**Background**

Small workshops and hair salons work standing up, keep their tools under the work surface, and move the whole station between rooms. They need a rolling tool cabinet with a worktop, drawers and a cupboard that lock. We are a steel furniture maker with cutting, pressing, folding, welding and painting in house. Nearby firms do joinery, plating, turning, extrusion, moulding and casting, and we buy catalogue hardware.

**Goals**

- 2,000 a year, at a works cost of €400 or less.
- Worktop 950 to 1,200 mm above the floor.
- Load: 150 kg spread on the worktop, 25 kg in each drawer, 25 kg in the cupboard.
- Drawers for straight-edges 900 mm long, hand tools 50 mm tall and bottles 220 mm tall. The cupboard takes cans 300 mm tall.
- Every drawer opens 400 mm or more.
- One turn of a key, at 0.5 N m or less, locks all the drawers. The cupboard locks separately.
- A locked drawer or door stays locked under a 200 N pull.
- The door opens 90° or more. It still shuts and locks after 100 N at its handle has forced it against its stop.

**Constraints**

- Whichever way the casters stand, it fits a wall bay 1,400 mm wide and passes endways through an 800 mm doorway.
- Empty mass 90 kg or less, for two people to lift over a step.
- With one loaded drawer fully out and the rest empty, it must not tip when a hand leans on that drawer's handle with 100 N.
- Parked, it neither rolls nor swings round.
- Gaps round the door and drawer fronts 6 mm or less.
- Indoor use at 5 to 40 °C, with splashes of oil, water and hair products.

## Design

**Fitting long, flat and tall things into one body**

The 900 mm straight-edge sets the width. Two equal columns in a body of this size would leave trays of about 500 mm, so at least one drawer has to run the full width. If all of them did, five would fill the height of the front and leave no room for a cupboard. I put one full-width drawer at the top, a cupboard below it on the left, and four drawers on the right: two shallow, one medium and one deep.

The body is 1,170 mm wide and 510 mm deep. The wide tray is 1,050 mm clear inside. The shallow drawers have 64 mm of height above their liners and the deep one has 256 mm. Under the cupboard's shelf, 361 mm is free above the sill.

Casters of 160 mm, a body of 893 mm and a 22 mm top bring the work surface to 1,075 mm.

**Rolling, parking and not tipping**

Two fixed casters would steer well down a corridor, but the cabinet couldn't move sideways out of a wall bay. All four therefore swivel. A brake on the wheel alone would let the body swing about its kingpins, so two casters on a diagonal have brakes that lock both wheel and swivel.

The load is 95 + 150 + 125 + 25 = 395 kg. By the usual rule for uneven floors each caster must bear a third of it, 132 kg, so I buy 150 kg casters. They bolt to 2.28 mm channels of S235 under the floor, with M8 weld nuts inside.

A pedal's corner reaches 120 mm from its kingpin. At worst the cabinet takes up 1,264 by 644 mm.

Tipping is the hard case. The kingpins stand 53 mm behind the face, and the caster plates already come within 3 mm of it, so they can't go further forward under the body. With the front wheels trailing backwards by 36 mm, the tipping line lies 89 mm behind the face. I estimate the empty cabinet's centre of mass at 264 mm, which gives 932 N × 0.175 m = 163 N m. On 450 mm slides the wide drawer, fully out, would take 245 N × 0.285 m = 70 N m for its load and about 32 N m for its own mass. That would leave 61 N m, or about 113 N on a handle 539 mm out, and no margin once mass comes off the worktop. So the slides are 400 mm long. The load then takes 245 N × 0.235 m = 58 N m and the drawer 28 N m, which leaves 77 N m, or about 157 N on a handle 489 mm out.

The back panel weighs against the open drawer too. In 0.76 mm sheet it would save 3.7 kg, but it would also lose 15 N m, and the handle would then bear about 127 N. A kilogram costs 4 N m there and 1.6 N m in the worktop, so I make the back 1.21 mm and look for the saving elsewhere.

**A body that keeps ten slides parallel**

Ball-bearing slides with 400 mm of travel, rated 45 kg a pair, carry all five drawers. They accept 12.7 to 13.5 mm of side room. I give them 13.2 mm, which two coats of powder reduce to 13.04 mm.

A bolted body would ship flat, but every joint would eat into that tolerance. I weld it, with 5 mm jig pins setting the slide walls to the floor and back. The walls are 0.91 mm sheet. The sides, trays and fronts are 0.76 mm, and the floor, rails and back are 1.21 mm, all in DC01.

There are more than thirty different sheet pieces. Press tools for all of them can't be paid for at 2,000 cabinets a year within €400, so they are laser cut and folded. That asks for one inside radius, equal to the sheet's thickness, and for open corners. Only the drawer ribs (12,000 a year) and the lock catches (10,000) get dies. Raw rims in the trays are hemmed, because hands reach there.

The top is a glued beech panel, which takes knocks and can be sanded. Even if 1,500 N stood at mid-span between the slide walls, 1,500 × 1,081 / 4 over a section modulus of 41,100 mm³ gives 10 MPa. Clear beech breaks at about 100 MPa, or 60 MPa under a lasting load. Its rear screws sit in 16 mm slots, so the wood can swell across the grain.

**Handles that don't stick out**

Screwed-on handles would catch sleeves and need drilling. I recess the drawer faces by 25 mm and crimp an aluminium grip over a folded lip, flush with the frame. One extruded profile, sawn to three lengths, serves all the drawers and the door, so one die is enough.

**One key for five drawers**

Five separate locks would cost more and take five turns. A bar on the right wall could reach every drawer, but the slides fill the room there. The cabinet's centreline runs behind all five drawers, so an upright bar slides in a guide on the back panel. A rod from the lock lifts it with a crank.

Each hook starts 4 mm below its catch. It has to pass 1.9 mm of catch and 6.9 mm of ramp, and I want 2.2 mm of straight face above that, so the lift is 15 mm. The bar weighs about 13 N. With 10 N for friction, the key needs 23 N × 15 mm = 0.35 N m. A 25 mm crank would need 0.58 N m. When locked, the crank stands at dead centre, so the bar's weight can't turn it back.

**A door that is pulled when locked**

The door turns on two shoulder screws. A stop arm on it meets a lug behind the middle rail at 100°, 89 mm from the pivot. There 100 N at the handle becomes 100 × 328 / 89 = 370 N.

The lock's cam reaches 123 mm to the edge of the centre post's stop. Unsupported, 200 N there would give 200 × 123 / 22.5 = 1,090 MPa, so a bridge on the door backs the cam right beside the post. A hat section inside the door closes a box with its skin against twisting. Two rubber bumpers stop the door, and a magnet holds it shut.

**Putting it together**

The channels go under the floor. The walls, sides, rails, divider and shelves follow, then the back with its guide and stiffeners, then the top panel. Body, drawers and door are powder coated separately, with threads masked.

Next come the casters. The lock bar drops in through a window in the top panel, so it comes before the worktop. The rod follows through a slot in the back, and the worktop is screwed on from inside. The door is hung next. The slides are riveted in, and the drawers go in last.

**Check against the brief**

- **Cost:** not costed. Folding instead of press tools, the single grip profile and catalogue slides all serve it; the drawer interlock it still needs will add to it.
- **Height:** met, 1,075 mm.
- **Loads:** the worktop's wood is met by calculation, and the casters meet the rule of a third. A stiff body that rocks on two diagonal casters could put 198 kg on each, which is over their 150 kg. Unless a test shows that the body gives enough to keep every caster within 150 kg, 200 kg casters must replace them. I estimate 70 MPa in a shallow tray's ribbed floor at 25 kg; the trays and the cupboard's shelf are to be tested.
- **Contents:** met, with the clear sizes above.
- **Travel:** 400 mm as drawn on all five drawers. That leaves nothing to spare, so it is met only if the catalogue gives the slides their full 400 mm; shorter ones are ruled out.
- **Key:** 0.35 N m by estimate, to be tested. The cupboard has a lock of its own.
- **200 N pull:** to be tested on the door, and on the drawers with 222 N, the usual 50 lbf. The corners of the windows in the lock bar are the doubtful place. I expect the door to stay locked but to keep about 4 mm of set at the top of its handle.
- **Door:** opening met, 100°. Forcing it with 100 N leaves an estimated 1 mm of set at the flange ends; shutting and locking afterwards is to be tested. Thicker sheet would reduce both, at more mass.
- **Bay and doorway:** met, 1,264 and 644 mm.
- **Mass:** missed, at an estimated 95 kg. The heavy back buys stability and keeps the lock bar true, so at least 5 kg, plus the interlock's own mass, must come off the worktop and drawers. Lighter wood and thinner sheet have to be worked out for them.
- **Tipping:** met by estimate at 95 kg, about 157 N, to be tested. Taking 5 kg off the worktop costs 8 N m and would still leave about 140 N.
- **Parking:** to be tested.
- **Gaps:** met, 3 to 5 mm.
- **Environment:** powder coat, zinc plate, anodising and varnish; 5 to 40 °C harms none of them, but resistance to oil, water and hair products is to be tested.

Some weaknesses stay. Two loaded drawers out can tip an otherwise empty cabinet: the wide and the deep one leave it 9 N m short, and with any other two a push of about 30 N on a handle is enough. A warning won't hold it up, so it must have an interlock that lets out one drawer at a time. The full worktop load on the very front edge takes 1,500 × 0.089 = 134 N m, so the drawers must then be shut. Nothing enforces that, so a label on the top rail says it. The brief's load is spread, and with one loaded drawer out the edge still bears 77 / 0.089 = 865 N. A drawer left well ajar blocks the key or stays unlocked, so the interlock must also hold back the key until every drawer is shut.

Neither the interlock nor the lighter worktop and drawers are in the model below yet. Next:

1. Find an interlock that fits the 400 mm slides and test for tipping. No cabinet goes out before that.
2. Bring the mass to 90 kg and repeat the tipping sum, which also holds up release.
3. Cost the result.

design.py (build123d, millimetres) builds the pieces and their assembly, and ends with product, the parts list, where each made piece names the folder of its shop programs. Its other words: bodies: what moves as one, the first standing still; joins: how the copies of a body hold; joints: a tree, each at 0 in the pose drawn; stops: copies that meet at the end of a range; loops: pins that close a linkage; rolls: how it runs on the floor; order: each copy with the way it comes from, and how far; show: about six seconds of the product at work; along: threaded on before the wire is fixed; carries: the load of its use; yearly: how many are made in a year; spec: the ratings, loads, sizes and flows of such a product. Part 1 of 2:

FILE: design.py
"""Rolling tool cabinet: welded steel body, wood top, five drawers on a central lock, and a cupboard."""
from math import radians, tan

from build123d import *


# Sheet steel; the inside radius of every bend but the hems is one thickness
T, WALL_T, FRAME_T, HEAVY_T, LOCK_T = 0.76, 0.91, 1.21, 1.9, 2.28  # 22, 20, 18, 14 and 13 gauge
FLANGE, WIDE_FLANGE, HEM = 15, 20, 8  # laps for welds, and safe rims
RELIEF = 1.5  # corner notches reach this far past the bends
INSET = 2 * WALL_T + RELIEF

# Body
WIDTH, DEPTH, BODY_H, CASTER_H = 1170, 510, 893, 160
POST_W, POST_D, RAIL_D = 45, 20, 30
TOP_RAIL, MID_RAIL, BOTTOM_RAIL = 62, 42, 49
DIVIDER_X, MULLION_W = -157, 37
SHELF_Y, SHELF_Z, CEILING_Z = RAIL_D + 3, 600, 850
HAT_W, HAT_H, STIFFENER_X, STIFFENER_L = 40, 10, 75, 850  # a stiffener on each side of the lock bar
TOP_Z, FLOOR_Z = CASTER_H + BODY_H, CASTER_H + FLANGE
OPENING_X = WIDTH / 2 - POST_W
WALL_X, BACK_Y = OPENING_X + T, DEPTH - FRAME_T
SILL_Z = FLOOR_Z + BOTTOM_RAIL
JIG_D, JIG_IN, JIG_Y, JIG_Z = 5, 11, (50, DEPTH - 50), 820  # pins set the slide walls for welding; plug welded after
JIG_X = (-WALL_X - JIG_IN, DIVIDER_X + JIG_IN, WALL_X + JIG_IN)

# Worktop
WORKTOP_T, WORKTOP_CORNER, WORKTOP_EDGE = 22, 3, 1.5
TOP_SCREW_D, TOP_SCREW_L, TOP_WASHER_T, PILOT_D, PILOT_DEPTH = 4.2, 19, 0.8, 3, 18
TOP_SCREW_X, TOP_SCREW_Y, TOP_HOLE, TOP_SLOT = (-460, -100, 100, 460), (80, 430), 5, 16
TOP_SCREWS = [(x, y) for y in TOP_SCREW_Y for x in TOP_SCREW_X]
LABEL_W, LABEL_H, LABEL_T, LABEL_X = 160, 30, 0.5, 300  # on the top rail, beside the lock

# Drawers
GAP, SIDE_GAP = 4, 3
WIDE_H, SHALLOW_H, MEDIUM_H, DEEP_H = 127, 89, 111, 281
RECESS, LEDGE_Y, LEDGE_TOP, LEDGE_NOSE = 25, 15, 18, 7
LIP_Y, LIP = 4, 10  # the folded lip that the pull slides on
PULL_H, PULL_WALL, PULL_CROWN, PULL_ROUND, PULL_HOOK = 29, 1.5, 2.5, 3, 3
PULL_PLAY = 0.6  # room to slide a pull over the coated lip before it is crimped
PAN_BACK, PAN_DROP, PAN_LIP, TAB_PLAY = 482, 10, 35, 0.1
LINER_T, LINER_CORNER = 2, 5
RIB_L, RIB_PITCH, RIB_HOLE = 445, 360, 6
PAN_FRONT, PAN_Z = RECESS + T, HAT_H + 2 * T
LINTEL_Z = TOP_Z - TOP_RAIL - WIDE_H - 2 * GAP - MID_RAIL

# Ball-bearing slides of the 45 mm series, with holes on the 32 mm grid; they take 12.7 to 13.5 of side room between the coats
SLIDE_H, SLIDE_W, SLIDE_L, SLIDE_T, SLIDE_PLAY, SLIDE_Y = 45, 13.2, 400, 1.2, 0.2, 28
RACE_X, OUTER_RACE, INNER_RACE, BALL_ROW = (5, 9.7), 18, 10, 2.8
SLIDE_HOLES, RIVET_D, RIVET_HOLE, NOSE_HOLE = (35, 195, 355), 4, 4.3, 12


class Drawer:
    """A drawer between two slide walls, with the height and the lower edge of its front."""

    def __init__(self, left_edge, left_wall, height, z):
        self.height, self.z, self.slide_z = height, z, z + height / 2
        self.front_w, self.front_x = OPENING_X - left_edge - 2 * SIDE_GAP, (OPENING_X + left_edge) / 2
        self.pan_w, self.pan_x = WALL_X - left_wall - 2 * SLIDE_W, (WALL_X + left_wall) / 2
        self.left_wall = left_wall


BANK_H = (SHALLOW_H, SHALLOW_H, MEDIUM_H, DEEP_H)
WIDE = Drawer(-OPENING_X, -WALL_X, WIDE_H, LINTEL_Z + MID_RAIL + GAP)
BANK = [Drawer(DIVIDER_X, DIVIDER_X, h, LINTEL_Z - sum(BANK_H[:i + 1]) - (i + 1) * GAP) for i, h in enumerate(BANK_H)]
SHALLOW, _, MEDIUM, DEEP = BANK
DRAWERS = [WIDE, *BANK]

# Door
DOOR_X, DOOR_FACE, DOOR_D, DOOR_LOCK = -535, 270, 20, 213
DOOR_W = DIVIDER_X - MULLION_W - SIDE_GAP - DOOR_X
DOOR_Z, DOOR_H = SILL_Z + GAP, LINTEL_Z - SILL_Z - 2 * GAP
PIVOT_IN, PIVOT_Y, PIVOT_HOLE, PIVOT_RAIL_HOLE, SEAT_HOLE, PIVOT_NUT_H = 10, 10, 8.5, 9, 6.4, 5
PIVOT_D, PIVOT_L, PIVOT_THREAD, PIVOT_THREAD_L = 8, 12, 6, 11  # an ISO 7379 shoulder screw
PIVOT_X, DOOR_MID = DOOR_X + PIVOT_IN, DOOR_Z + DOOR_H / 2
DOUBLER_L, DOUBLER_W, DOUBLER_T = 120, 15, 3.04  # 11 gauge
DOOR_PLATE_T = LOCK_T  # the plates in the door are lighter, so that they weld to its sheet
DOOR_HAT_W, DOOR_HAT_H, DOOR_HAT_X, DOOR_HAT_L = 90, 15, 80, DOOR_H - 9
DOOR_SWING, CHECK_R, CHECK_W, CHECK_NOSE, CHECK_CORNER, CHECK_SLOT = 100, 78, 20, 12, 3, (62, 14)
LUG_X, LUG_Y, LUG_DROP = (CHECK_R + 5, CHECK_R + 25), 27, 12  # from the pivot
CHECK_Z = LINTEL_Z - GAP - T - DOOR_PLATE_T
STOP_W, STOP_STUB, STOP_NOTCH = 32, 5, (-135, 50)  # the stop is cut back where the cam and its keeper pass
BUMPER_D, BUMPER_H, BUMPER_IN, BUMPER_PITCH = 10, 5, 22, 520
MAGNET_D, MAGNET_H, MAGNET_RISE, STUD_D, STUD_L, STUD_HOLE = 16, 4.5, 120, 4, 8, 4.5  # lower than the bumpers
STOP_Y, BUMPER_X = PAN_FRONT + BUMPER_H, DIVIDER_X - MULLION_W - BUMPER_IN

# Tubular cam locks for the standard 19 mm hole with flats 16 mm apart
LOCK_D, LOCK_FLATS, LOCK_PLAY, BEZEL_D, BEZEL_H, PLUG_D, LOCK_DROP = 19, 16, 0.5, 23, 4, 12, 33
LOCK_L, LOCK_TURN, NUT_AF, NUT_H, SQUARE, SOCKET_L = 32, 90, 22, 4, 7, 16
CAM_L, CAM_W, CAM_CORNER, CAM_Y, CAM_TIP, CAM_BEVEL = 136, 26, 4, LOCK_L + 2, 0.8, 15
CAM_SCREW_D, CAM_SCREW_L, CAM_WASHER_T = 4, 12, 1
KEEPER_W, KEEPER_IN, KEEPER_SPAN, KEEPER_FOOT, KEEPER_PLAY = 30, 7, (-110, 18), 16, 1.5
LOCK_Z = TOP_Z - LOCK_DROP

# Central lock
ROD_D, ROD_HOLE, ROD_BEND_R, CRANK, CRANK_ANGLE, CRANK_PIN_L = 6.35, 6.8, 12, 15, 45, 18
ROD_START, ROD_END, CROSS_PIN_D, CROSS_PIN_AT = LOCK_L + 3, 505, 2.5, 7
BRACKET_Y, BRACKET_H = 463, 22
BAR_T, BAR_W, BAR_PLAY, BAR_HEAD, BAR_JOGGLE, BAR_NECK, BAR_TAIL, SLOT_SPARE = DOUBLER_T, 70, 0.45, 12, 10, 16, 18, 2
HOOK_THROAT, HOOK_FINGER, HOOK_ARM, HOOK_RISE, HOOK_CLEAR, HOOK_CUT, HOOK_CORNER = 11, 8, 22, 15, 4, 4, 1.5
RAMP, RAMP_ANGLE = 4, 30
HOOK_L, HOOK_REACH = HOOK_ARM + HOOK_RISE, BAR_T + HOOK_THROAT + HOOK_FINGER
GUIDE_LIP, GUIDE_Z = 8, (FLOOR_Z + 10, LOCK_Z - 40)
CATCH_W, CATCH_L, CATCH_END, CATCH_CORNER, CATCH_PLAY, EYE_W, EYE_L, EYE_CORNER = 46, 48, 5, 2, 2.5, 12, 14, 1
BAR_Y = BACK_Y - FRAME_T - BAR_PLAY
CATCH_Y, CATCH_Z = BAR_Y - BAR_T - HOOK_THROAT + CATCH_PLAY, PAN_Z - HEAVY_T
HOOK_ROOTS = [d.z + CATCH_Z - HOOK_CLEAR - HOOK_L - LOCK_Z for d in DRAWERS]
WINDOW_W, WINDOW_D, WINDOW_CORNER = 78, 26, 3

# Casters
WHEEL_D, WHEEL_W, TREAD_EDGE, AXLE_D = 135, 38, 5, 10
RIM_D, RIM_W, BOSS_D, SPOKES, SPOKE_T, SPOKE_R = 116, 4, 48, 5, 5, 34
SPOKE_PAIR = ((0, -62, 10), (-8, -30, 4.5))  # angles at the boss and at the rim, and width
CASTER_X, CASTER_IN, TRAIL, FORK_W, FORK_T, FORK_NOSE, CASTER_SWUNG = 512, 53, 36, 50, 3, 19, 22
PLATE, PLATE_T, BOLT_PITCH = (115, 100), 4, (92, 67)  # the standard 4 x 4 1/2 inch top plate
BOLT_D, BOLT_L, BOLT_HOLE, WASHER_T, WELD_NUT_H = 8, 16, 9, 2, 6.5
CHANNEL_T, CHANNEL_IN, CHANNEL_L, POST_NOTCH = LOCK_T, 63, 502, 3
RACE_D, RACE_Z, CROWN_Z, KINGPIN_D = 70, CASTER_H - 10, CASTER_H - 17, 14
PEDAL_AT, PEDAL_L, PEDAL_T, PEDAL_PIN, PEDAL_SWING = (-TRAIL - 9, 0, CROWN_Z - 2), 70, 6, 5, 25
RING_D, RING_T, NOTCHES, PAWL, PAWL_PLAY = 90, 3, 24, (9, 4, 8.5), 0.5  # the swivel lock
CASTER_Y = (CASTER_IN, DEPTH - CASTER_IN)

ON_FLOOR = (Align.CENTER, Align.CENTER, Align.MIN)
HANGING = (Align.CENTER, Align.CENTER, Align.MAX)
FROM_WALL = (Align.MIN, Align.CENTER)
ALONG_Y = Plane((0, 0, 0), x_dir=(1, 0, 0), z_dir=(0, 1, 0))


def span(plane, start, end):
    """The sketch plane and length of an extrusion between two coordinates."""
    way = sum(plane.z_dir)
    return plane.offset(start * way), (end - start) * way


def folded(plane, corners, start, end, t=T):
    """A folded strip. The corners trace one face, and the metal lies to their left."""
    near = [Vector(c) for c in corners]
    lefts = [(b - a).normalized().rotate(Axis.Z, 90) for a, b in zip(near, near[1:])]
    far = [p + (m + n) * t / (1 + m.dot(n)) for p, m, n in zip(near, lefts[:1] + lefts, lefts + lefts[-1:])]
    base, length = span(plane, start, end)
    with BuildPart() as strip:
        with BuildSketch(base) as section:
            Polygon(*near, *reversed(far), align=None)
            for p, q, m, n in zip(near[1:], far[1:], lefts, lefts[1:]):
                outside, inside = (p, q) if m.cross(n).Z > 0 else (q, p)
                fillet(section.vertices().sort_by_distance(inside)[0], t)
                fillet(section.vertices().sort_by_distance(outside)[0], 2 * t)
        extrude(amount=length)
    return strip.part


def hem(plane, centre, start, end, t=T, radius=T / 2, leg=HEM, turn=0):
    """An open hem: a hairpin about its centre, with both legs pointing down until it is turned."""
    base, length = span(plane, start, end)
    with BuildPart() as hairpin:
        with BuildSketch(base):
            with Locations(Location(centre, turn)):
                for r, mode in ((radius + t, Mode.ADD), (radius, Mode.SUBTRACT)):
                    Circle(r, mode=mode)
                    Rectangle(2 * r, leg, align=(Align.CENTER, Align.MAX), mode=mode)
        extrude(amount=length)
    return hairpin.part


def double_d(play=0):
    """The section of a lock's barrel, or of its hole."""
    with BuildSketch() as section:
        Circle((LOCK_D + play) / 2)
        Rectangle(LOCK_FLATS + play, 2 * LOCK_D, mode=Mode.INTERSECT)
    return section.sketch


# ---- Body ----

def make_side():
    with BuildPart() as side:
        add(folded(Plane.XY, [(-POST_W, POST_D), (-POST_W, 0), (0, 0), (0, BACK_Y), (-WIDE_FLANGE, BACK_Y)],
                   -BODY_H / 2, BODY_H / 2))
        with Locations([(-POST_W, POST_NOTCH + POST_D / 2, z) for z in (-BODY_H / 2, BODY_H / 2)]):
            Box(4 * T, POST_D, 2 * POST_NOTCH, mode=Mode.SUBTRACT)  # the caster channel passes under the post's return
    return side.part


def make_back():
    """Laid on from behind, over the flanges. Its 18 gauge keeps the lock bar true, and weighs against an open drawer."""
    with BuildPart() as back:
        with BuildSketch(Plane.XZ):
            Rectangle(WIDTH - 4 * T, BODY_H, align=(Align.CENTER, Align.MIN))
            with Locations((-CRANK / 2, LOCK_Z - CASTER_H)):  # the lock rod goes in here
                SlotCenterToCenter(CRANK, ROD_HOLE + 1, mode=Mode.SUBTRACT)
            with Locations([(x, JIG_Z - CASTER_H) for x in JIG_X]):
                Circle(JIG_D / 2, mode=Mode.SUBTRACT)
        extrude(amount=-FRAME_T)
    return back.part


def hat(length, width=HAT_W, height=HAT_H):
    x, foot = width / 2, width / 2 + FLANGE
    with BuildPart() as section:
        add(folded(Plane.XY, [(foot, 0), (x, 0), (x, -height), (-x, -height), (-x, 0), (-foot, 0)], -length / 2, length / 2))
    return section.part


def make_stiffener():
    return hat(STIFFENER_L)


def deck(front, t):
    """A panel between the sides, flanged down all round and notched for the posts."""
    x = WIDTH / 2 - T
    with BuildPart() as panel:
        add(folded(Plane.YZ, [(BACK_Y, -FLANGE), (BACK_Y, 0), (0, 0), *front], -OPENING_X, OPENING_X, t))
        add(folded(Plane.XZ, [(x, -FLANGE), (x, 0), (-x, 0), (-x, -FLANGE)], POST_D + 1, BACK_Y - 2 * t - RELIEF, t))
    return panel.part


def make_floor():
    with BuildPart() as floor:
        add(deck([(0, -FLANGE)], FRAME_T))
        with Locations([(x, y) for x in JIG_X for y in JIG_Y]):
            Hole(JIG_D / 2)
    return floor.part


def make_top_panel():
    with BuildPart() as top:
        add(deck([(0, -TOP_RAIL), (POST_D, -TOP_RAIL)], T))
        with BuildSketch(Plane.XZ):
            with Locations((0, -LOCK_DROP)):
                add(double_d(LOCK_PLAY))
        extrude(amount=-T, mode=Mode.SUBTRACT)
        with BuildSketch():
            with Locations([(x, TOP_SCREW_Y[0]) for x in TOP_SCREW_X]):
                Circle(TOP_HOLE / 2)
            with Locations([(x, TOP_SCREW_Y[1]) for x in TOP_SCREW_X]):  # slots let the wood swell
                SlotOverall(TOP_SLOT, TOP_HOLE, rotation=90)
            with Locations((0, BACK_Y)):  # the lock bar drops in here
                RectangleRounded(WINDOW_W, 2 * WINDOW_D, WINDOW_CORNER)
        extrude(amount=-FLANGE, mode=Mode.SUBTRACT)
    return top.part


def rail(height, pivot_z):
    """A channel between the posts, with the hole for one of the door's pivots."""
    with BuildPart() as channel:
        add(folded(Plane.YZ, [(RAIL_D, height), (0, height), (0, 0), (RAIL_D, 0)], -OPENING_X, OPENING_X, FRAME_T))
        with Locations((PIVOT_X, PIVOT_Y, pivot_z)):
            Cylinder(PIVOT_RAIL_HOLE / 2, 4 * FRAME_T, mode=Mode.SUBTRACT)
    return channel.part


def make_bottom_rail():
    return rail(BOTTOM_RAIL, BOTTOM_RAIL)


def make_middle_rail():
    return rail(MID_RAIL, 0)


def holed(wall, drawers, flanges=1):
    """A wall with the rivet holes for its drawers' slides, and the jig holes in its flanges."""
    with BuildPart() as part:
        add(wall)
        with BuildSketch(Plane.YZ):
            with Locations([(SLIDE_Y + y, d.slide_z - FLOOR_Z) for d in drawers for y in SLIDE_HOLES]):
                Circle(RIVET_HOLE / 2)
        extrude(amount=WALL_T, both=True, mode=Mode.SUBTRACT)
        with Locations((flanges * JIG_IN, 0)):
            with Locations(*[(0, y) for y in JIG_Y], Pos(0, BACK_Y, JIG_Z - FLOOR_Z) * Rot(90, 0, 0)):
                Cylinder(JIG_D / 2, 4 * WALL_T, mode=Mode.SUBTRACT)
    return part.part


def inner_wall():
    height = TOP_Z - T - FLOOR_Z
    with BuildPart() as wall:
        add(folded(Plane.XY, [(WIDE_FLANGE, BACK_Y), (0, BACK_Y), (0, INSET)], INSET, height - INSET, WALL_T))
        add(folded(Plane.XZ, [(WIDE_FLANGE, height), (0, height), (0, 0), (WIDE_FLANGE, 0)],
                   POST_D + 2, BACK_Y - INSET, WALL_T))
    return wall.part


def make_right_wall():
    return holed(inner_wall(), DRAWERS)


def make_left_wall():
    plain = holed(mirror(inner_wall(), Plane.YZ), [WIDE], flanges=-1)
    with BuildPart() as wall:
        add(plain)
        with BuildSketch(Plane.YZ):  # the door check passes here
            with Locations((PIVOT_Y + CHECK_R + 2, CHECK_Z + DOOR_PLATE_T / 2 - FLOOR_Z)):
                RectangleRounded(*CHECK_SLOT, CHECK_CORNER)
        extrude(amount=-WALL_T, mode=Mode.SUBTRACT)
    return wall.part


def make_divider():
    """The wall between cupboard and drawers. Its front folds into the centre post and the door's stop."""
    height, behind_rails = CEILING_Z - FLOOR_Z, RAIL_D + 1
    stop = [(-MULLION_W - STOP_W, STOP_Y), (-MULLION_W, STOP_Y)]
    with BuildPart() as wall:
        add(folded(Plane.XY, [*stop, (-MULLION_W, 0), (0, 0), (0, DEPTH / 2)], BOTTOM_RAIL, LINTEL_Z - FLOOR_Z, WALL_T))
        add(folded(Plane.XY, [(WIDE_FLANGE, BACK_Y), (-WALL_T, BACK_Y), (-WALL_T, behind_rails)], INSET, height, WALL_T))
        add(folded(Plane.XZ, [(-WALL_T, height), (-WALL_T, 0), (WIDE_FLANGE, 0)], behind_rails, BACK_Y - INSET, WALL_T))
        with Locations((-MULLION_W - STOP_STUB, STOP_Y, DOOR_MID - FLOOR_Z + STOP_NOTCH[0])):
            Box(STOP_W, 4 * WALL_T, STOP_NOTCH[1] - STOP_NOTCH[0], align=(Align.MAX, Align.CENTER, Align.MIN), mode=Mode.SUBTRACT)
        with Locations(Plane.XZ * Pos(BUMPER_X - DIVIDER_X, DOOR_MID + MAGNET_RISE - FLOOR_Z)):
            Hole(STUD_HOLE / 2)
    return holed(wall.part, BANK)


def make_shelf():  # also the cupboard's ceiling
    width, depth = DIVIDER_X - WALL_T + WALL_X, BACK_Y - SHELF_Y
    with BuildPart() as shelf:
        add(folded(Plane.XZ, [(width, -FLANGE), (width, 0), (0, 0), (0, -FLANGE)], INSET, depth - INSET))
        add(folded(Plane.YZ, [(depth, -FLANGE), (depth, 0), (0, 0), (0, -FLANGE)], INSET, width - INSET))
    return shelf.part


def make_caster_channel():
    """Its flange is spot welded to the floor, and its outer leg seamed from below to the floor's skirt."""
    inner, outer = -CHANNEL_IN, WIDTH / 2 - T - FRAME_T - CASTER_X
    height, end = FLANGE - FRAME_T, CHANNEL_L / 2
    with BuildPart() as channel:
        add(folded(Plane.XZ, [(inner - WIDE_FLANGE, height - CHANNEL_T), (inner, height - CHANNEL_T), (inner, 0), (outer, 0),
                              (outer, height - RELIEF)], -end, end, CHANNEL_T))
        with Locations([(0, y - DEPTH / 2) for y in CASTER_Y]):
            with GridLocations(*BOLT_PITCH, 2, 2):
                Hole(BOLT_HOLE / 2)
    return channel.part


def make_worktop():
    with BuildPart() as top:
        with BuildSketch():
            RectangleRounded(WIDTH, DEPTH, WORKTOP_CORNER, align=(Align.CENTER, Align.MIN))
        extrude(amount=WORKTOP_T)
        fillet(top.edges().group_by(Axis.Z)[-1], WORKTOP_EDGE)
        with Locations(TOP_SCREWS):
            Cylinder(PILOT_D / 2, PILOT_DEPTH, align=ON_FLOOR, mode=Mode.SUBTRACT)
    return top.part


# ---- Drawers and door ----

def pan(drawer, folded_back=True):
    """Floor and hemmed walls from one blank; tabs on the sides lap the back and the front."""
    x, top, lip = drawer.pan_w / 2, drawer.height - PAN_DROP - PAN_Z, drawer.pan_w / 2 - FLANGE - RELIEF
    rim, end = top - 1.5 * T, PAN_BACK + T + (TAB_PLAY if folded_back else 0)
    with BuildPart() as tray:
        add(folded(Plane.XZ, [(0, 0), (x, 0), (x, rim)], PAN_FRONT + INSET, PAN_BACK - INSET))
        add(hem(Plane.XZ, (x - 1.5 * T, rim), PAN_FRONT + INSET, PAN_BACK - INSET))
        add(folded(Plane.XY, [(x - FLANGE, PAN_FRONT), (x, PAN_FRONT), (x, end), (x - FLANGE, end)],
                   LEDGE_TOP - PAN_Z, rim - HEM - RELIEF))
        with Locations([Plane.YZ.offset(x) * Pos(SLIDE_Y + y, drawer.height / 2 - PAN_Z) for y in SLIDE_HOLES]):
            Cylinder(RIVET_HOLE / 2, 4 * T, mode=Mode.SUBTRACT)
        mirror(about=Plane.YZ)
        add(folded(Plane.YZ, [(PAN_FRONT, PAN_LIP), (PAN_FRONT, 0), (DEPTH / 2, 0)], -lip, lip))
        if folded_back:
            add(folded(Plane.YZ, [(DEPTH / 2, 0), (PAN_BACK, 0), (PAN_BACK, rim)], INSET - x, x - INSET))
            add(hem(Plane.YZ, (PAN_BACK - 1.5 * T, rim), INSET - x, x - INSET))
        else:
            add(folded(Plane.YZ, [(DEPTH / 2, 0), (end, 0), (end, PAN_LIP)], -lip, lip))
    return tray.part


def make_drawer_rib():
    with BuildPart() as rib:
        add(hat(RIB_L))
        with Locations(Plane.XZ):  # locates it in the die and in the welding jig
            Hole(RIB_HOLE / 2)
    return rib.part

def make_wide_pan():
    return pan(WIDE)


def make_shallow_pan():
    return pan(SHALLOW)


def make_medium_pan():
    return pan(MEDIUM)


def make_deep_pan():
    return pan(DEEP, folded_back=False)


def make_deep_back():  # too tall to fold with its pan on the brake
    x, rim = DEEP.pan_w / 2 - INSET, DEEP.height - PAN_DROP - PAN_Z - 1.5 * T
    with BuildPart() as back:
        add(folded(Plane.YZ, [(0, 2 * T), (0, rim)], -x, x))
        add(hem(Plane.YZ, (-1.5 * T, rim), -x, x))
    return back.part


def front(drawer):
    """The recessed face, with a lip for the pull above and a sloping ledge below."""
    top = drawer.height - PULL_WALL
    lip = [(LIP_Y + T, top - LIP), (LIP_Y + T, top - T), (RECESS, top - T)]
    ledge = [(RECESS, LEDGE_TOP), (LEDGE_Y, LEDGE_NOSE), (LEDGE_Y, 0), (RECESS + WIDE_FLANGE, 0)]
    with BuildPart() as face:
        add(folded(Plane.YZ, lip + ledge, -drawer.front_w / 2, drawer.front_w / 2))
    return face.part


def make_wide_front():
    return front(WIDE)

def make_shallow_front():
    return front(SHALLOW)


def make_medium_front():
    return front(MEDIUM)


def make_deep_front():
    return front(DEEP)


def pull_section(opened=0):
    """A crowned finger grip. Its hook is crimped round the lip, and its rear leg on to the face."""
    w, groove_z, leg_y = PULL_WALL, -PULL_WALL - LIP - opened, PAN_FRONT + opened
    with BuildSketch() as section:
        with BuildLine():
            grip = ThreePointArc((PULL_CROWN, 0), (0, -PULL_H / 2), (PULL_CROWN, -PULL_H))
            inside = ThreePointArc((LIP_Y, -w), (w, -PULL_H / 2), (PULL_CROWN + w, -PULL_H))
            Line(grip @ 1, inside @ 1)
            Polyline(grip @ 0, (leg_y + w, 0), (leg_y + w, -2 * w - PULL_HOOK), (leg_y, -2 * w - PULL_HOOK), (leg_y, -w), inside @ 0)
        make_face()
        fillet(section.vertices().sort_by_distance((PULL_CROWN, 0))[0], PULL_ROUND)
        with Locations((w, groove_z - w)):
            Rectangle(LIP_Y + T + opened, PULL_HOOK + w, align=Align.MIN)
        with Locations((LIP_Y, groove_z)):
            Rectangle(T + opened, PULL_HOOK, align=Align.MIN, mode=Mode.SUBTRACT)
        fillet(section.vertices().group_by(Axis.Y)[0] + section.vertices().group_by(Axis.X)[-1], w / 3)
    return section.sketch


def pull(length, opened=0):
    with BuildPart() as profile:
        with BuildSketch(Plane.YZ):
            add(pull_section(opened))
        extrude(amount=length / 2, both=True)
    return profile.part


def make_long_pull():
    return pull(WIDE.front_w)


def make_short_pull():
    return pull(SHALLOW.front_w)


def make_door_pull():
    return pull(DOOR_H)


def liner(drawer):
    with BuildPart() as mat:
        with BuildSketch():
            RectangleRounded(drawer.pan_w - 2 * INSET, PAN_BACK - PAN_FRONT - 2 * INSET, LINER_CORNER)
        extrude(amount=LINER_T)
    return mat.part


def make_wide_liner():
    return liner(WIDE)


def make_liner():
    return liner(SHALLOW)


def make_door():
    edge = DOOR_W - PULL_WALL
    recess = [(DOOR_FACE, RECESS), (edge - T, RECESS), (edge - T, LIP_Y + T), (edge - LIP, LIP_Y + T)]
    with BuildPart() as door:
        add(folded(Plane.XY, [(0, DOOR_D), (0, 0), (DOOR_FACE, 0), *recess], INSET, DOOR_H - INSET))
        add(folded(Plane.YZ, [(DOOR_D, DOOR_H), (0, DOOR_H), (0, 0), (DOOR_D, 0)], INSET, DOOR_FACE - INSET))
        with Locations((PIVOT_IN, PIVOT_Y)):
            Hole(PIVOT_HOLE / 2)
        with BuildSketch(Plane.XZ):
            with Locations((DOOR_LOCK, DOOR_H / 2)):
                add(double_d(LOCK_PLAY))
        extrude(amount=-T, mode=Mode.SUBTRACT)
    return door.part


def make_door_stiffener():
    """It closes a box with the door's skin, so that the door doesn't twist."""
    return hat(DOOR_HAT_L, DOOR_HAT_W, DOOR_HAT_H)


def doubler(hole, t):
    """A strip that backs the sheet round one of the door's pivots."""
    with BuildPart() as plate:
        with BuildSketch():
            with Locations(((DOUBLER_L - DOUBLER_W) / 2, 0)):
                SlotOverall(DOUBLER_L, DOUBLER_W)
            Circle(hole / 2, mode=Mode.SUBTRACT)
        extrude(amount=t)
    return plate.part


def make_pivot_plate():
    return doubler(PIVOT_HOLE, DOOR_PLATE_T)


def make_rail_plate():  # the pivot screw's shoulder passes the rail's sheet and seats on this
    return doubler(SEAT_HOLE, DOUBLER_T)


def make_stop_plate():
    """The upper rail plate, with a lug turned down behind the rail for the door check."""
    with BuildPart() as plate:
        add(make_rail_plate())
        add(folded(Plane.YZ, [(LUG_Y, -LUG_DROP), (LUG_Y, DOUBLER_T), (0, DOUBLER_T)], *LUG_X, DOUBLER_T))
    return plate.part


def make_door_check():
    """The door's upper pivot plate, with a quadrant whose nose meets the lug before the door can reach the post."""
    back, tip, end = CHECK_R - CHECK_W, CHECK_R + CHECK_W, LUG_Y + CHECK_NOSE
    with BuildPart() as check:
        with BuildSketch(Plane.XY.rotated((0, 0, DOOR_SWING))) as quadrant:
            with BuildLine():
                rim = CenterArc((0, 0), CHECK_R, -DOOR_SWING, DOOR_SWING)
                Polyline(rim @ 1, (CHECK_R, LUG_Y), (tip, LUG_Y), (tip, end), (back, end), (back, 0), (0, 0), rim @ 0)
            make_face()
            fillet(quadrant.vertices().filter_by_position(Axis.Y, LUG_Y, end), CHECK_CORNER)
            fillet(quadrant.vertices().sort_by_distance((back, 0))[0], CHECK_CORNER)
        extrude(amount=DOOR_PLATE_T)
        add(make_pivot_plate())
        Hole(PIVOT_HOLE / 2)
    return check.part


def cam_blank():
    with BuildPart() as cam:
        with BuildSketch() as outline:
            Circle(CAM_W / 2)
            Rectangle(CAM_W, CAM_L, align=(Align.CENTER, Align.MAX))
            fillet(outline.vertices().group_by(Axis.Y)[0], CAM_CORNER)
            Rectangle(SQUARE + 0.2, SQUARE + 0.2, mode=Mode.SUBTRACT)
        extrude(amount=LOCK_T)
    return cam.part


def make_door_cam():  # its bevelled tip leads it in behind the stop
    with BuildPart() as cam:
        add(cam_blank())
        split(bisect_by=Plane(Pos(0, -CAM_L, CAM_TIP) * Rot(CAM_BEVEL, 0, 0)), keep=Keep.BOTTOM)
    return cam.part


def make_cam_keeper():
    """A bridge on the door that backs the cam beside the post, so that a pull on the locked door doesn't bend it."""
    rise, (low, high) = CAM_Y + LOCK_T + KEEPER_PLAY - PAN_FRONT, KEEPER_SPAN
    with BuildPart() as keeper:
        add(folded(Plane.YZ, [(0, high + rise + KEEPER_FOOT), (0, high + rise), (rise, high), (rise, low), (0, low - rise),
                              (0, low - rise - KEEPER_FOOT)], -KEEPER_W, 0, LOCK_T))
    return keeper.part


# ---- Central lock ----

def rod_path():
    """The corners of the rod's centre line; the crank lies level when the drawers are free."""
    length = ROD_END - ROD_START
    knee = length - CRANK_PIN_L
    return [(0, 0), (0, knee - CRANK / tan(radians(CRANK_ANGLE))), (-CRANK, knee), (-CRANK, length)]


def make_lock_rod():
    with BuildPart() as rod:
        with BuildLine():
            FilletPolyline(*rod_path(), radius=ROD_BEND_R)
        with BuildSketch(Plane.XZ):
            Circle(ROD_D / 2)
        sweep()
        with Locations((0, CROSS_PIN_AT)):
            Hole(CROSS_PIN_D / 2)
    return rod.part


def make_rod_bracket():
    """A bridge between the two stiffeners; the rod turns in it, close to the crank."""
    x, foot = STIFFENER_X - HAT_W / 2, BACK_Y - HAT_H - T - BRACKET_Y
    with BuildPart() as bracket:
        add(folded(Plane.XY, [(x + WIDE_FLANGE, foot), (x, foot), (x, 0), (-x, 0), (-x, foot), (-x - WIDE_FLANGE, foot)],
                   -BRACKET_H / 2, BRACKET_H / 2, FRAME_T))
        with Locations(Plane.XZ):
            Hole(ROD_HOLE / 2)
    return bracket.part


def hook():
    """A tab that stands edge-on to the drawer's pull. The ramp at its tip draws home a drawer that isn't quite shut."""
    x, inside, root = BAR_T / 2, -BAR_T - HOOK_THROAT, -2 * BAR_T - RELIEF
    with BuildPart() as tab:
        with BuildSketch(Plane.YZ) as outline:
            Polygon((root, 0), (root, HOOK_ARM), (inside, HOOK_ARM), (inside, HOOK_L - RAMP / tan(radians(RAMP_ANGLE))),
                    (inside - RAMP, HOOK_L), (-HOOK_REACH, HOOK_L), (-HOOK_REACH, 0), align=None)
            fillet(outline.vertices().filter_by_position(Axis.X, -HOOK_REACH, inside), HOOK_CORNER)
        extrude(amount=x, both=True)
        add(folded(Plane.XY, [(x, root), (x, 0), (-HOOK_THROAT, 0)], 0, HOOK_ARM, BAR_T))
    return tab.part


def make_lock_bar():
    """Five hooks are folded out of windows in the strip. Its head is set forward and has a cross slot for the crank."""
    left, right = -1.5 * BAR_T - RELIEF, HOOK_REACH
    with BuildPart() as bar:
        add(folded(Plane.YZ, [(0, HOOK_ROOTS[-1] - BAR_TAIL), (0, -BAR_NECK - BAR_JOGGLE), (-BAR_JOGGLE, -BAR_NECK),
                              (-BAR_JOGGLE, BAR_HEAD)], -BAR_W / 2, BAR_W / 2, BAR_T))
        with BuildSketch(Plane.XZ):
            with Locations((-CRANK / 2, 0)):
                SlotCenterToCenter(CRANK + 2 * SLOT_SPARE, ROD_HOLE)
            with Locations([(left, root - HOOK_CUT) for root in HOOK_ROOTS]):
                RectangleRounded(right - left, HOOK_L + 2 * HOOK_CUT, HOOK_CORNER, align=Align.MIN)
        extrude(amount=2 * BAR_JOGGLE, mode=Mode.SUBTRACT)
        with Locations([(0, 0, root) for root in HOOK_ROOTS]):
            add(hook())
    return bar.part


def make_bar_guide():
    """A strip whose two open hems are the lock bar's track."""
    radius, length = BAR_T / 2 + BAR_PLAY, GUIDE_Z[1] - GUIDE_Z[0]
    x = BAR_W / 2 - radius / 4
    with BuildPart() as guide:
        add(folded(Plane.XY, [(x, 0), (-x, 0)], 0, length, FRAME_T))
        add(hem(Plane.XY, (x, -FRAME_T - radius), 0, length, FRAME_T, radius, GUIDE_LIP, -90))
        mirror(about=Plane.YZ)
    return guide.part


def make_catch():
    """A tongue under the drawer's floor. A hook rises through its eye, and a pull stays in the floor's plane."""
    with BuildPart() as catch:
        with BuildSketch():
            with Locations((0, CATCH_END)):
                RectangleRounded(CATCH_W, CATCH_L, CATCH_CORNER, align=(Align.CENTER, Align.MAX))
            RectangleRounded(EYE_W, EYE_L, EYE_CORNER, align=(Align.CENTER, Align.MAX), mode=Mode.SUBTRACT)
        extrude(amount=HEAVY_T)
    return catch.part


# ---- Bought units ----

def make_lock_barrel():
    with BuildPart() as barrel:
        with BuildSketch(ALONG_Y):
            add(double_d())
        extrude(amount=LOCK_L)
        with Locations(Plane.XZ):
            Cylinder(BEZEL_D / 2, BEZEL_H, align=ON_FLOOR)
        chamfer(barrel.edges().sort_by(Axis.Y)[0], BEZEL_H / 2)
        with Locations(ALONG_Y):
            Hole(PLUG_D / 2 + 0.1)
    return barrel.part


def lock_plug(length):
    """The turning part of a lock, with its ring-shaped keyway."""
    with BuildPart() as plug:
        with BuildSketch(ALONG_Y.offset(-BEZEL_H)):
            Circle(PLUG_D / 2)
        extrude(amount=BEZEL_H + length)
        with BuildSketch(ALONG_Y.offset(-BEZEL_H)):
            Circle(PLUG_D / 2 - 1)
            Circle(PLUG_D / 4, mode=Mode.SUBTRACT)
            with Locations((0, PLUG_D / 4)):
                Rectangle(1.5, 2)
        extrude(amount=BEZEL_H, mode=Mode.SUBTRACT)
    return plug.part


def make_drawer_lock_plug():
    with BuildPart() as plug:
        add(lock_plug(LOCK_L + SOCKET_L))
        with Locations(ALONG_Y.offset(ROD_START)):
            Cylinder(ROD_D / 2 + 0.1, SOCKET_L, align=ON_FLOOR, mode=Mode.SUBTRACT)
        with Locations((0, ROD_START + CROSS_PIN_AT)):
            Hole(CROSS_PIN_D / 2)
    return plug.part


def make_door_lock_plug():
    with BuildPart() as plug:
        add(lock_plug(CAM_Y))
        with Locations(ALONG_Y.offset(CAM_Y)):
            Box(SQUARE, SQUARE, LOCK_T - 0.2, align=ON_FLOOR)
            Cylinder(CAM_SCREW_D / 2, 2 * CAM_SCREW_L, mode=Mode.SUBTRACT)
    return plug.part


def make_outer_member():
    with BuildPart() as member:
        with BuildSketch(ALONG_Y):
            Rectangle(RACE_X[1] + SLIDE_T, SLIDE_H, align=FROM_WALL)
        extrude(amount=SLIDE_L)
        with BuildSketch(ALONG_Y):  # the end that is left stops the drawer when it is shut
            with Locations((SLIDE_T, 0)):
                Rectangle(RACE_X[1] - SLIDE_T, SLIDE_H - 2 * SLIDE_T, align=FROM_WALL)
                Rectangle(SLIDE_W, 2 * OUTER_RACE, align=FROM_WALL)
        extrude(amount=SLIDE_L - SLIDE_T, mode=Mode.SUBTRACT)
        with Locations([Plane.YZ * Pos(y, 0) for y in SLIDE_HOLES]):
            Hole(RIVET_HOLE / 2)
    return member.part


def make_middle_member():  # with its ball rows
    with BuildPart() as member:
        with BuildSketch(ALONG_Y.offset(SLIDE_T)):
            with Locations((SLIDE_T + SLIDE_PLAY, 0)):
                Rectangle(RACE_X[1] - SLIDE_T - 2 * SLIDE_PLAY, SLIDE_H - 2 * (SLIDE_T + SLIDE_PLAY), align=FROM_WALL)
            Rectangle(RACE_X[0] - SLIDE_T, 2 * OUTER_RACE, align=FROM_WALL, mode=Mode.SUBTRACT)
            with Locations((RACE_X[0], 0)):
                Rectangle(BALL_ROW + 2 * SLIDE_PLAY, 2 * (INNER_RACE + BALL_ROW + SLIDE_PLAY), align=FROM_WALL, mode=Mode.SUBTRACT)
                Rectangle(SLIDE_W, 2 * (INNER_RACE + SLIDE_PLAY), align=FROM_WALL, mode=Mode.SUBTRACT)
        extrude(amount=SLIDE_L - 2 * SLIDE_T)
        with Locations([Plane.YZ * Pos(y, 0) for y in SLIDE_HOLES]):
            Hole(NOSE_HOLE / 2)
    return member.part


def make_inner_member():
    foot = RACE_X[0] + SLIDE_PLAY
    with BuildPart() as member:
        with BuildSketch(ALONG_Y):
            with Locations((foot, 0)):
                Rectangle(SLIDE_W - foot, 2 * INNER_RACE, align=FROM_WALL)
                Rectangle(BALL_ROW, 2 * (INNER_RACE + BALL_ROW), align=FROM_WALL)
            Rectangle(SLIDE_W - SLIDE_T, 2 * (INNER_RACE - SLIDE_T), align=FROM_WALL, mode=Mode.SUBTRACT)
        extrude(amount=SLIDE_L - SLIDE_T)
        with BuildSketch(ALONG_Y):  # the front tab takes the middle member home
            with Locations((RACE_X[0] - SLIDE_T, 0)):
                Rectangle(SLIDE_W - RACE_X[0] + SLIDE_T, 2 * INNER_RACE, align=FROM_WALL)
        extrude(amount=SLIDE_T)
        with Locations([Plane.YZ * Pos(y, 0) for y in SLIDE_HOLES]):
            Hole(RIVET_HOLE / 2)
    return member.part


def make_caster_plate(braked=False):
    with BuildPart() as plate:
        with BuildSketch(Plane.XY.offset(CASTER_H)):
            RectangleRounded(*PLATE, 10)
            with GridLocations(*BOLT_PITCH, 2, 2):
                Circle(BOLT_HOLE / 2, mode=Mode.SUBTRACT)
        extrude(amount=-PLATE_T)
        with Locations((0, 0, RACE_Z)):
            Cylinder(RACE_D / 2, CASTER_H - RACE_Z, align=ON_FLOOR)
            Cylinder(KINGPIN_D / 2, RACE_Z - CROWN_Z + 0.2, align=HANGING)
        with Locations((0, 0, CROWN_Z - 0.2)):
            Cylinder(KINGPIN_D, FORK_T, align=HANGING)
        if braked:  # a notched ring for the pedal's pawl
            with BuildSketch(Plane.XY.offset(RACE_Z)):
                Circle(RING_D / 2)
                with PolarLocations(RING_D / 2, NOTCHES):
                    Rectangle(2 * PAWL[0], PAWL[1] + 2 * PAWL_PLAY, mode=Mode.SUBTRACT)
            extrude(amount=RING_T)
    return plate.part


def make_caster_fork(braked=False):
    axle, top = (-TRAIL, WHEEL_D / 2), CROWN_Z + FORK_T
    with BuildPart() as fork:
        with BuildSketch(Plane.XZ):
            with BuildLine():
                nose = CenterArc(axle, FORK_NOSE, 180, 150)
                Polyline(nose @ 1, (RACE_D / 2 - 5, top), (-TRAIL - FORK_NOSE, top), nose @ 0)
            make_face()
        extrude(amount=FORK_W / 2, both=True)
        Box(2 * WHEEL_D, FORK_W - 2 * FORK_T, top, align=ON_FLOOR, mode=Mode.SUBTRACT)
        with Locations((0, 0, CROWN_Z)):
            Cylinder(RACE_D / 2, RACE_Z - CROWN_Z, align=ON_FLOOR)
            Hole(KINGPIN_D / 2 + 0.1)
        with Locations(Plane.XZ * Pos(axle)):
            Cylinder(AXLE_D / 2, FORK_W)
        with BuildSketch(Plane.XZ.offset(FORK_W / 2), Plane.XZ.offset(-FORK_W / 2 - FORK_T)):
            with Locations(axle):
                Circle(0.75 * AXLE_D)
        extrude(amount=FORK_T)
        heads = fork.edges().filter_by(GeomType.CIRCLE).filter_by(lambda e: abs(abs(e.center().Y) - FORK_W / 2 - FORK_T) < 0.01)
        fillet(heads, FORK_T - 0.5)
        if braked:
            with Locations(Pos(PEDAL_AT) * Rot(90, 0, 0)):
                Hole(PEDAL_PIN / 2 + 0.1)
    return fork.part


def make_wheel_hub():
    """A bright centre, with pairs of swept spokes on both faces of the wheel."""
    with BuildSketch() as pair:
        for begin, end, width in SPOKE_PAIR:
            with BuildLine():
                RadiusArc(Vector(BOSS_D / 2 - RIM_W, 0).rotate(Axis.Z, begin), Vector(RIM_D / 2 - RIM_W, 0).rotate(Axis.Z, end), SPOKE_R)
            trace(line_width=width)
    with BuildPart() as hub:
        with BuildSketch(Plane.XZ.offset(WHEEL_W / 2)):
            Circle(RIM_D / 2)
            Circle(RIM_D / 2 - RIM_W, mode=Mode.SUBTRACT)
            with PolarLocations(0, SPOKES):
                add(pair.sketch)
            Circle(BOSS_D / 2)
            Circle(RIM_D / 2, mode=Mode.INTERSECT)
        extrude(amount=-SPOKE_T)
        mirror(about=Plane.XZ)
        with Locations(Plane.XZ):
            Cylinder(AXLE_D, FORK_W - 2 * FORK_T - 0.4)
            Hole(AXLE_D / 2 + 0.1)
    return hub.part


def make_tyre():
    with BuildPart() as tyre:
        with Locations(Plane.XZ):
            Cylinder(WHEEL_D / 2, WHEEL_W)
        fillet(tyre.edges().filter_by(GeomType.CIRCLE), TREAD_EDGE)
        with Locations(Plane.XZ.offset(WHEEL_W / 2), ALONG_Y.offset(WHEEL_W / 2)):
            CounterBoreHole(AXLE_D, RIM_D / 2, SPOKE_T, WHEEL_W / 2)
    return tyre.part


def make_brake_pedal():
    """Trodden down, it presses on the tread, and its pawl rises into the ring and locks the swivel."""
    with BuildPart() as pedal:
        with BuildSketch(Plane.XZ):
            with Locations((-PEDAL_L / 2, 0)):
                SlotCenterToCenter(PEDAL_L, PEDAL_T)
        extrude(amount=FORK_W / 2 - FORK_T - 0.2, both=True)
        with Locations(Plane.XZ):
            Cylinder(PEDAL_PIN / 2, FORK_W)
        Box(*PAWL, align=(Align.MIN, Align.CENTER, Align.MIN))
    return pedal.part


# ---- Standard parts ----

def ring(bore, outside, height):
    with BuildPart() as part:
        Cylinder(outside / 2, height, align=ON_FLOOR)
        Hole(bore / 2)
    return part.part


def nut(bore, across_flats, height, sides=6):
    with BuildPart() as part:
        with BuildSketch():
            RegularPolygon(across_flats / 2, sides, major_radius=False, rotation=180 / sides)
            Circle(bore / 2, mode=Mode.SUBTRACT)
        extrude(amount=height)
    return part.part


def make_caster_bolt():
    with BuildPart() as bolt:
        with BuildSketch():
            RegularPolygon(6.5, 6, major_radius=False)
        extrude(amount=5.3)
        Cylinder(BOLT_D / 2, BOLT_L, align=HANGING)
    return bolt.part


def make_cam_screw():
    with BuildPart() as screw:
        Cylinder(3.8, 2.2, align=ON_FLOOR)
        fillet(screw.edges().sort_by(Axis.Z)[-1], 1.9)
        Cylinder(CAM_SCREW_D / 2, CAM_SCREW_L, align=HANGING)
        with BuildSketch(Plane.XY.offset(2.2)):
            RegularPolygon(1.25, 6, major_radius=False)
        extrude(amount=-1.3, mode=Mode.SUBTRACT)
    return screw.part


def make_worktop_screw():
    with BuildPart() as screw:
        Cylinder(4, 3.4, align=ON_FLOOR)
        fillet(screw.edges().sort_by(Axis.Z)[-1], 1.5)
        Cylinder(TOP_SCREW_D / 2, TOP_SCREW_L, align=HANGING)
        chamfer(screw.edges().sort_by(Axis.Z)[0], 1.7)
    return screw.part


def make_pivot_screw():
    with BuildPart() as screw:
        Cylinder(PIVOT_THREAD / 2, PIVOT_THREAD_L, align=HANGING)
        Cylinder(PIVOT_D / 2, PIVOT_L, align=ON_FLOOR)
        with Locations((0, 0, PIVOT_L)):
            Cylinder(6.5, 5.5, align=ON_FLOOR)
        with BuildSketch(screw.faces().sort_by(Axis.Z)[-1]):
            RegularPolygon(2, 6, major_radius=False)
        extrude(amount=-3.3, mode=Mode.SUBTRACT)
    return screw.part

def blind_rivet(grip):
    """As set: the head, the shank, and the bulb on the blind side."""
    with BuildPart() as rivet:
        Cone(RIVET_D, RIVET_D / 2, 1.3, align=ON_FLOOR)
        Cylinder(RIVET_D / 2, grip, align=HANGING)
        with Locations((0, 0, -grip)):
            Cone(RIVET_D / 2, 0.75 * RIVET_D, 3, align=HANGING)
    return rivet.part


def make_bumper():
    with BuildPart() as bumper:
        Cone(4.2, BUMPER_D / 2, BUMPER_H, align=HANGING)
    return bumper.part


def make_load_label():
    with BuildPart() as label:
        Box(LABEL_W, LABEL_T, LABEL_H, align=(Align.CENTER, Align.MAX, Align.CENTER))
    return label.part


def make_door_magnet():
    with BuildPart() as magnet:
        Cylinder(MAGNET_D / 2, MAGNET_H, align=ON_FLOOR)
        Cylinder(STUD_D / 2, STUD_L, align=HANGING)
    return magnet.part


def make_magnet_nut():
    with BuildPart() as locknut:
        add(ring(STUD_D, 6.4, 5))
        add(nut(STUD_D, 7, 3.2))
    return locknut.part


def disc(diameter, height):
    with BuildPart() as part:
        Cylinder(diameter / 2, height, align=ON_FLOOR)
    return part.part

# ---- Places ----

FACING_BACK, FACING_FRONT, UPSIDE_DOWN = Rot(-90, 0, 0), Rot(90, 0, 0), Rot(180, 0, 0)
SLIDES = [Pos(x, SLIDE_Y, d.slide_z) * Rot(0, turn, 0) for d in DRAWERS for x, turn in ((d.left_wall, 0), (WALL_X, 180))]
RIBS = [(WIDE, -RIB_PITCH / 2), (WIDE, RIB_PITCH / 2), *[(d, 0) for d in BANK]]
CASTER_SEATS = [Pos(x, y) for x in (-CASTER_X, CASTER_X) for y in CASTER_Y]
CASTERS = [CASTER_SEATS[n] for n in (0, 3, 2, 1)]  # the last two, on a diagonal, have the brakes
FORKS = [CASTERS[0] * Rot(0, 0, CASTER_SWUNG), *CASTERS[1:]]
WHEELS = [fork * Pos(-TRAIL, 0, WHEEL_D / 2) for fork in FORKS]
CORNERS = [(i, j) for i in (-1, 1) for j in (-1, 1)]
BOLTS = [seat * Pos(i * BOLT_PITCH[0] / 2, j * BOLT_PITCH[1] / 2, CASTER_H) for seat in CASTER_SEATS for i, j in CORNERS]
PIVOTS = [Pos(PIVOT_X, PIVOT_Y, SILL_Z), Pos(PIVOT_X, PIVOT_Y, LINTEL_Z) * UPSIDE_DOWN]
DRAWER_LOCK_AT, DOOR_LOCK_AT = Pos(0, 0, LOCK_Z), Pos(DOOR_X + DOOR_LOCK, 0, DOOR_MID)
MAGNET_AT = Pos(BUMPER_X, STOP_Y, DOOR_MID + MAGNET_RISE)


def pan_at(d):
    return Pos(d.pan_x, 0, d.z + PAN_Z)


def front_at(d):
    return Pos(d.front_x, 0, d.z)


def floor_at(d, x=0, z=0):
    return pan_at(d) * Pos(x, (PAN_FRONT + PAN_BACK) / 2, z)


if __name__ == "__main__":
    side, shelf, channel, catch, rib = make_side(), make_shelf(), make_caster_channel(), make_catch(), make_drawer_rib()
    shallow_pan, shallow_front, short_pull, mat = make_shallow_pan(), make_shallow_front(), make_short_pull(), make_liner()
    outer, middle, inner = make_outer_member(), make_middle_member(), make_inner_member()
    plate, braked_plate = make_caster_plate(), make_caster_plate(braked=True)
    fork, braked_fork = make_caster_fork(), make_caster_fork(braked=True)
    hub, tyre, pedal = make_wheel_hub(), make_tyre(), make_brake_pedal()
    barrel, lock_nut, bumper, stiffener = make_lock_barrel(), nut(LOCK_D, NUT_AF, NUT_H), make_bumper(), make_stiffener()
    bolt, washer, weld_nut = make_caster_bolt(), ring(8.2, 14.8, WASHER_T), nut(BOLT_D, 14, WELD_NUT_H, sides=4)
    pivot, pivot_nut = make_pivot_screw(), nut(PIVOT_THREAD, 10, PIVOT_NUT_H, sides=4)
    wall_rivet, pan_rivet = blind_rivet(SLIDE_T + WALL_T), blind_rivet(SLIDE_T + T)
    top_screw, small_washer = make_worktop_screw(), ring(4.3, 9, TOP_WASHER_T)
    assembly = Compound(children=[
        Pos(0, 0, FLOOR_Z) * make_floor(),  # Floor
        *[Pos(x, DEPTH / 2, CASTER_H) * Rot(0, 0, turn) * channel for x, turn in ((-CASTER_X, 180), (CASTER_X, 0))],  # Caster channel
        *[at * Pos(0, 0, CHANNEL_T) * weld_nut for at in BOLTS],  # Weld nut
        Pos(-WIDTH / 2, 0, CASTER_H + BODY_H / 2) * Rot(0, 180, 0) * side,  # Side-1
        Pos(WIDTH / 2, 0, CASTER_H + BODY_H / 2) * side,  # Side-2
        Pos(-WALL_X, 0, FLOOR_Z) * make_left_wall(),  # Left wall
        Pos(WALL_X, 0, FLOOR_Z) * make_right_wall(),  # Right wall
        Pos(DIVIDER_X, 0, FLOOR_Z) * make_divider(),  # Divider
        Pos(0, 0, FLOOR_Z) * make_bottom_rail(),  # Bottom rail
        Pos(0, 0, LINTEL_Z) * make_middle_rail(),  # Middle rail
        *[Pos(-WALL_X, SHELF_Y, z) * shelf for z in (SHELF_Z, CEILING_Z)],  # Shelf
        Pos(0, BACK_Y, CASTER_H) * make_back(),  # Back
        *[Pos(x, BACK_Y, CASTER_H + BODY_H / 2) * stiffener for x in (-STIFFENER_X, STIFFENER_X)],  # Stiffener
        Pos(0, BACK_Y, GUIDE_Z[0]) * make_bar_guide(),  # Bar guide
        Pos(0, 0, TOP_Z) * make_top_panel(),  # Top panel
        Pos(0, BRACKET_Y, LOCK_Z) * make_rod_bracket(),  # Rod bracket
        Pos(0, 0, TOP_Z) * make_worktop(),  # Worktop
        *[Pos(x, y, TOP_Z - T) * UPSIDE_DOWN * small_washer for x, y in TOP_SCREWS],  # Worktop washer
        *[Pos(x, y, TOP_Z - T - TOP_WASHER_T) * UPSIDE_DOWN * top_screw for x, y in TOP_SCREWS],  # Worktop screw
        pan_at(WIDE) * make_wide_pan(),  # Wide pan
        *[pan_at(d) * shallow_pan for d in BANK[:2]],  # Shallow pan
        pan_at(MEDIUM) * make_medium_pan(),  # Medium pan
        pan_at(DEEP) * make_deep_pan(),  # Deep pan
        pan_at(DEEP) * Pos(0, PAN_BACK) * make_deep_back(),  # Deep back
        *[floor_at(d, x) * FACING_FRONT * rib for d, x in RIBS],  # Drawer rib
        front_at(WIDE) * make_wide_front(),  # Wide front
        *[front_at(d) * shallow_front for d in BANK[:2]],  # Shallow front
        front_at(MEDIUM) * make_medium_front(),  # Medium front
        front_at(DEEP) * make_deep_front(),  # Deep front
        front_at(WIDE) * Pos(0, 0, WIDE_H) * make_long_pull(),  # Long pull
        *[front_at(d) * Pos(0, 0, d.height) * short_pull for d in BANK],  # Short pull
        *[Pos(0, CATCH_Y, d.z + CATCH_Z) * catch for d in DRAWERS],  # Catch
        floor_at(WIDE, z=T) * make_wide_liner(),  # Wide liner
        *[floor_at(d, z=T) * mat for d in BANK],  # Liner
        *[at * outer for at in SLIDES],  # Outer member
        *[at * middle for at in SLIDES],  # Middle member
        *[at * inner for at in SLIDES],  # Inner member
        *[at * Pos(SLIDE_T, y) * Rot(0, 90, 0) * wall_rivet for at in SLIDES for y in SLIDE_HOLES],  # Wall rivet
        *[at * Pos(SLIDE_W + T, y) * Rot(0, 90, 0) * pan_rivet for at in SLIDES for y in SLIDE_HOLES],  # Pan rivet
        DRAWER_LOCK_AT * barrel,  # Drawer lock
        DRAWER_LOCK_AT * make_drawer_lock_plug(),  # Drawer lock plug
        *[at * Pos(0, T) * FACING_BACK * lock_nut for at in (DRAWER_LOCK_AT, DOOR_LOCK_AT)],  # Lock nut
        Pos(0, ROD_START, LOCK_Z) * make_lock_rod(),  # Lock rod
        Pos(0, ROD_START + CROSS_PIN_AT, LOCK_Z - PLUG_D / 2) * disc(CROSS_PIN_D, PLUG_D),  # Cross pin
        Pos(0, BAR_Y, LOCK_Z) * make_lock_bar(),  # Lock bar
        Pos(DOOR_X, 0, DOOR_Z) * make_door(),  # Door
        Pos(DOOR_X + DOOR_W, 0, DOOR_MID) * Rot(0, 90, 0) * make_door_pull(),  # Door pull
        DOOR_LOCK_AT * barrel,  # Door lock
        DOOR_LOCK_AT * make_door_lock_plug(),  # Door lock plug
        DOOR_LOCK_AT * Pos(0, CAM_Y + LOCK_T) * FACING_FRONT * make_door_cam(),  # Door cam
        DOOR_LOCK_AT * Pos(0, CAM_Y + LOCK_T) * FACING_BACK * ring(4.3, 12, CAM_WASHER_T),  # Cam washer
        DOOR_LOCK_AT * Pos(0, CAM_Y + LOCK_T + CAM_WASHER_T) * FACING_BACK * make_cam_screw(),  # Cam screw
        Pos(DOOR_X + DOOR_W - KEEPER_IN, PAN_FRONT, DOOR_MID) * make_cam_keeper(),  # Cam keeper
        Pos(DOOR_X + DOOR_HAT_X, T, CHECK_Z - DOOR_HAT_L / 2) * UPSIDE_DOWN * make_door_stiffener(),  # Door stiffener
        Pos(PIVOT_X, PIVOT_Y, DOOR_Z + T) * make_pivot_plate(),  # Pivot plate
        Pos(PIVOT_X, PIVOT_Y, CHECK_Z) * make_door_check(),  # Door check
        Pos(PIVOT_X, PIVOT_Y, SILL_Z - FRAME_T - DOUBLER_T) * make_rail_plate(),  # Rail plate
        Pos(PIVOT_X, PIVOT_Y, LINTEL_Z + FRAME_T) * make_stop_plate(),  # Stop plate
        *[at * Pos(0, 0, -FRAME_T) * pivot for at in PIVOTS],  # Pivot screw
        *[at * Pos(0, 0, -FRAME_T - DOUBLER_T) * UPSIDE_DOWN * pivot_nut for at in PIVOTS],  # Pivot nut
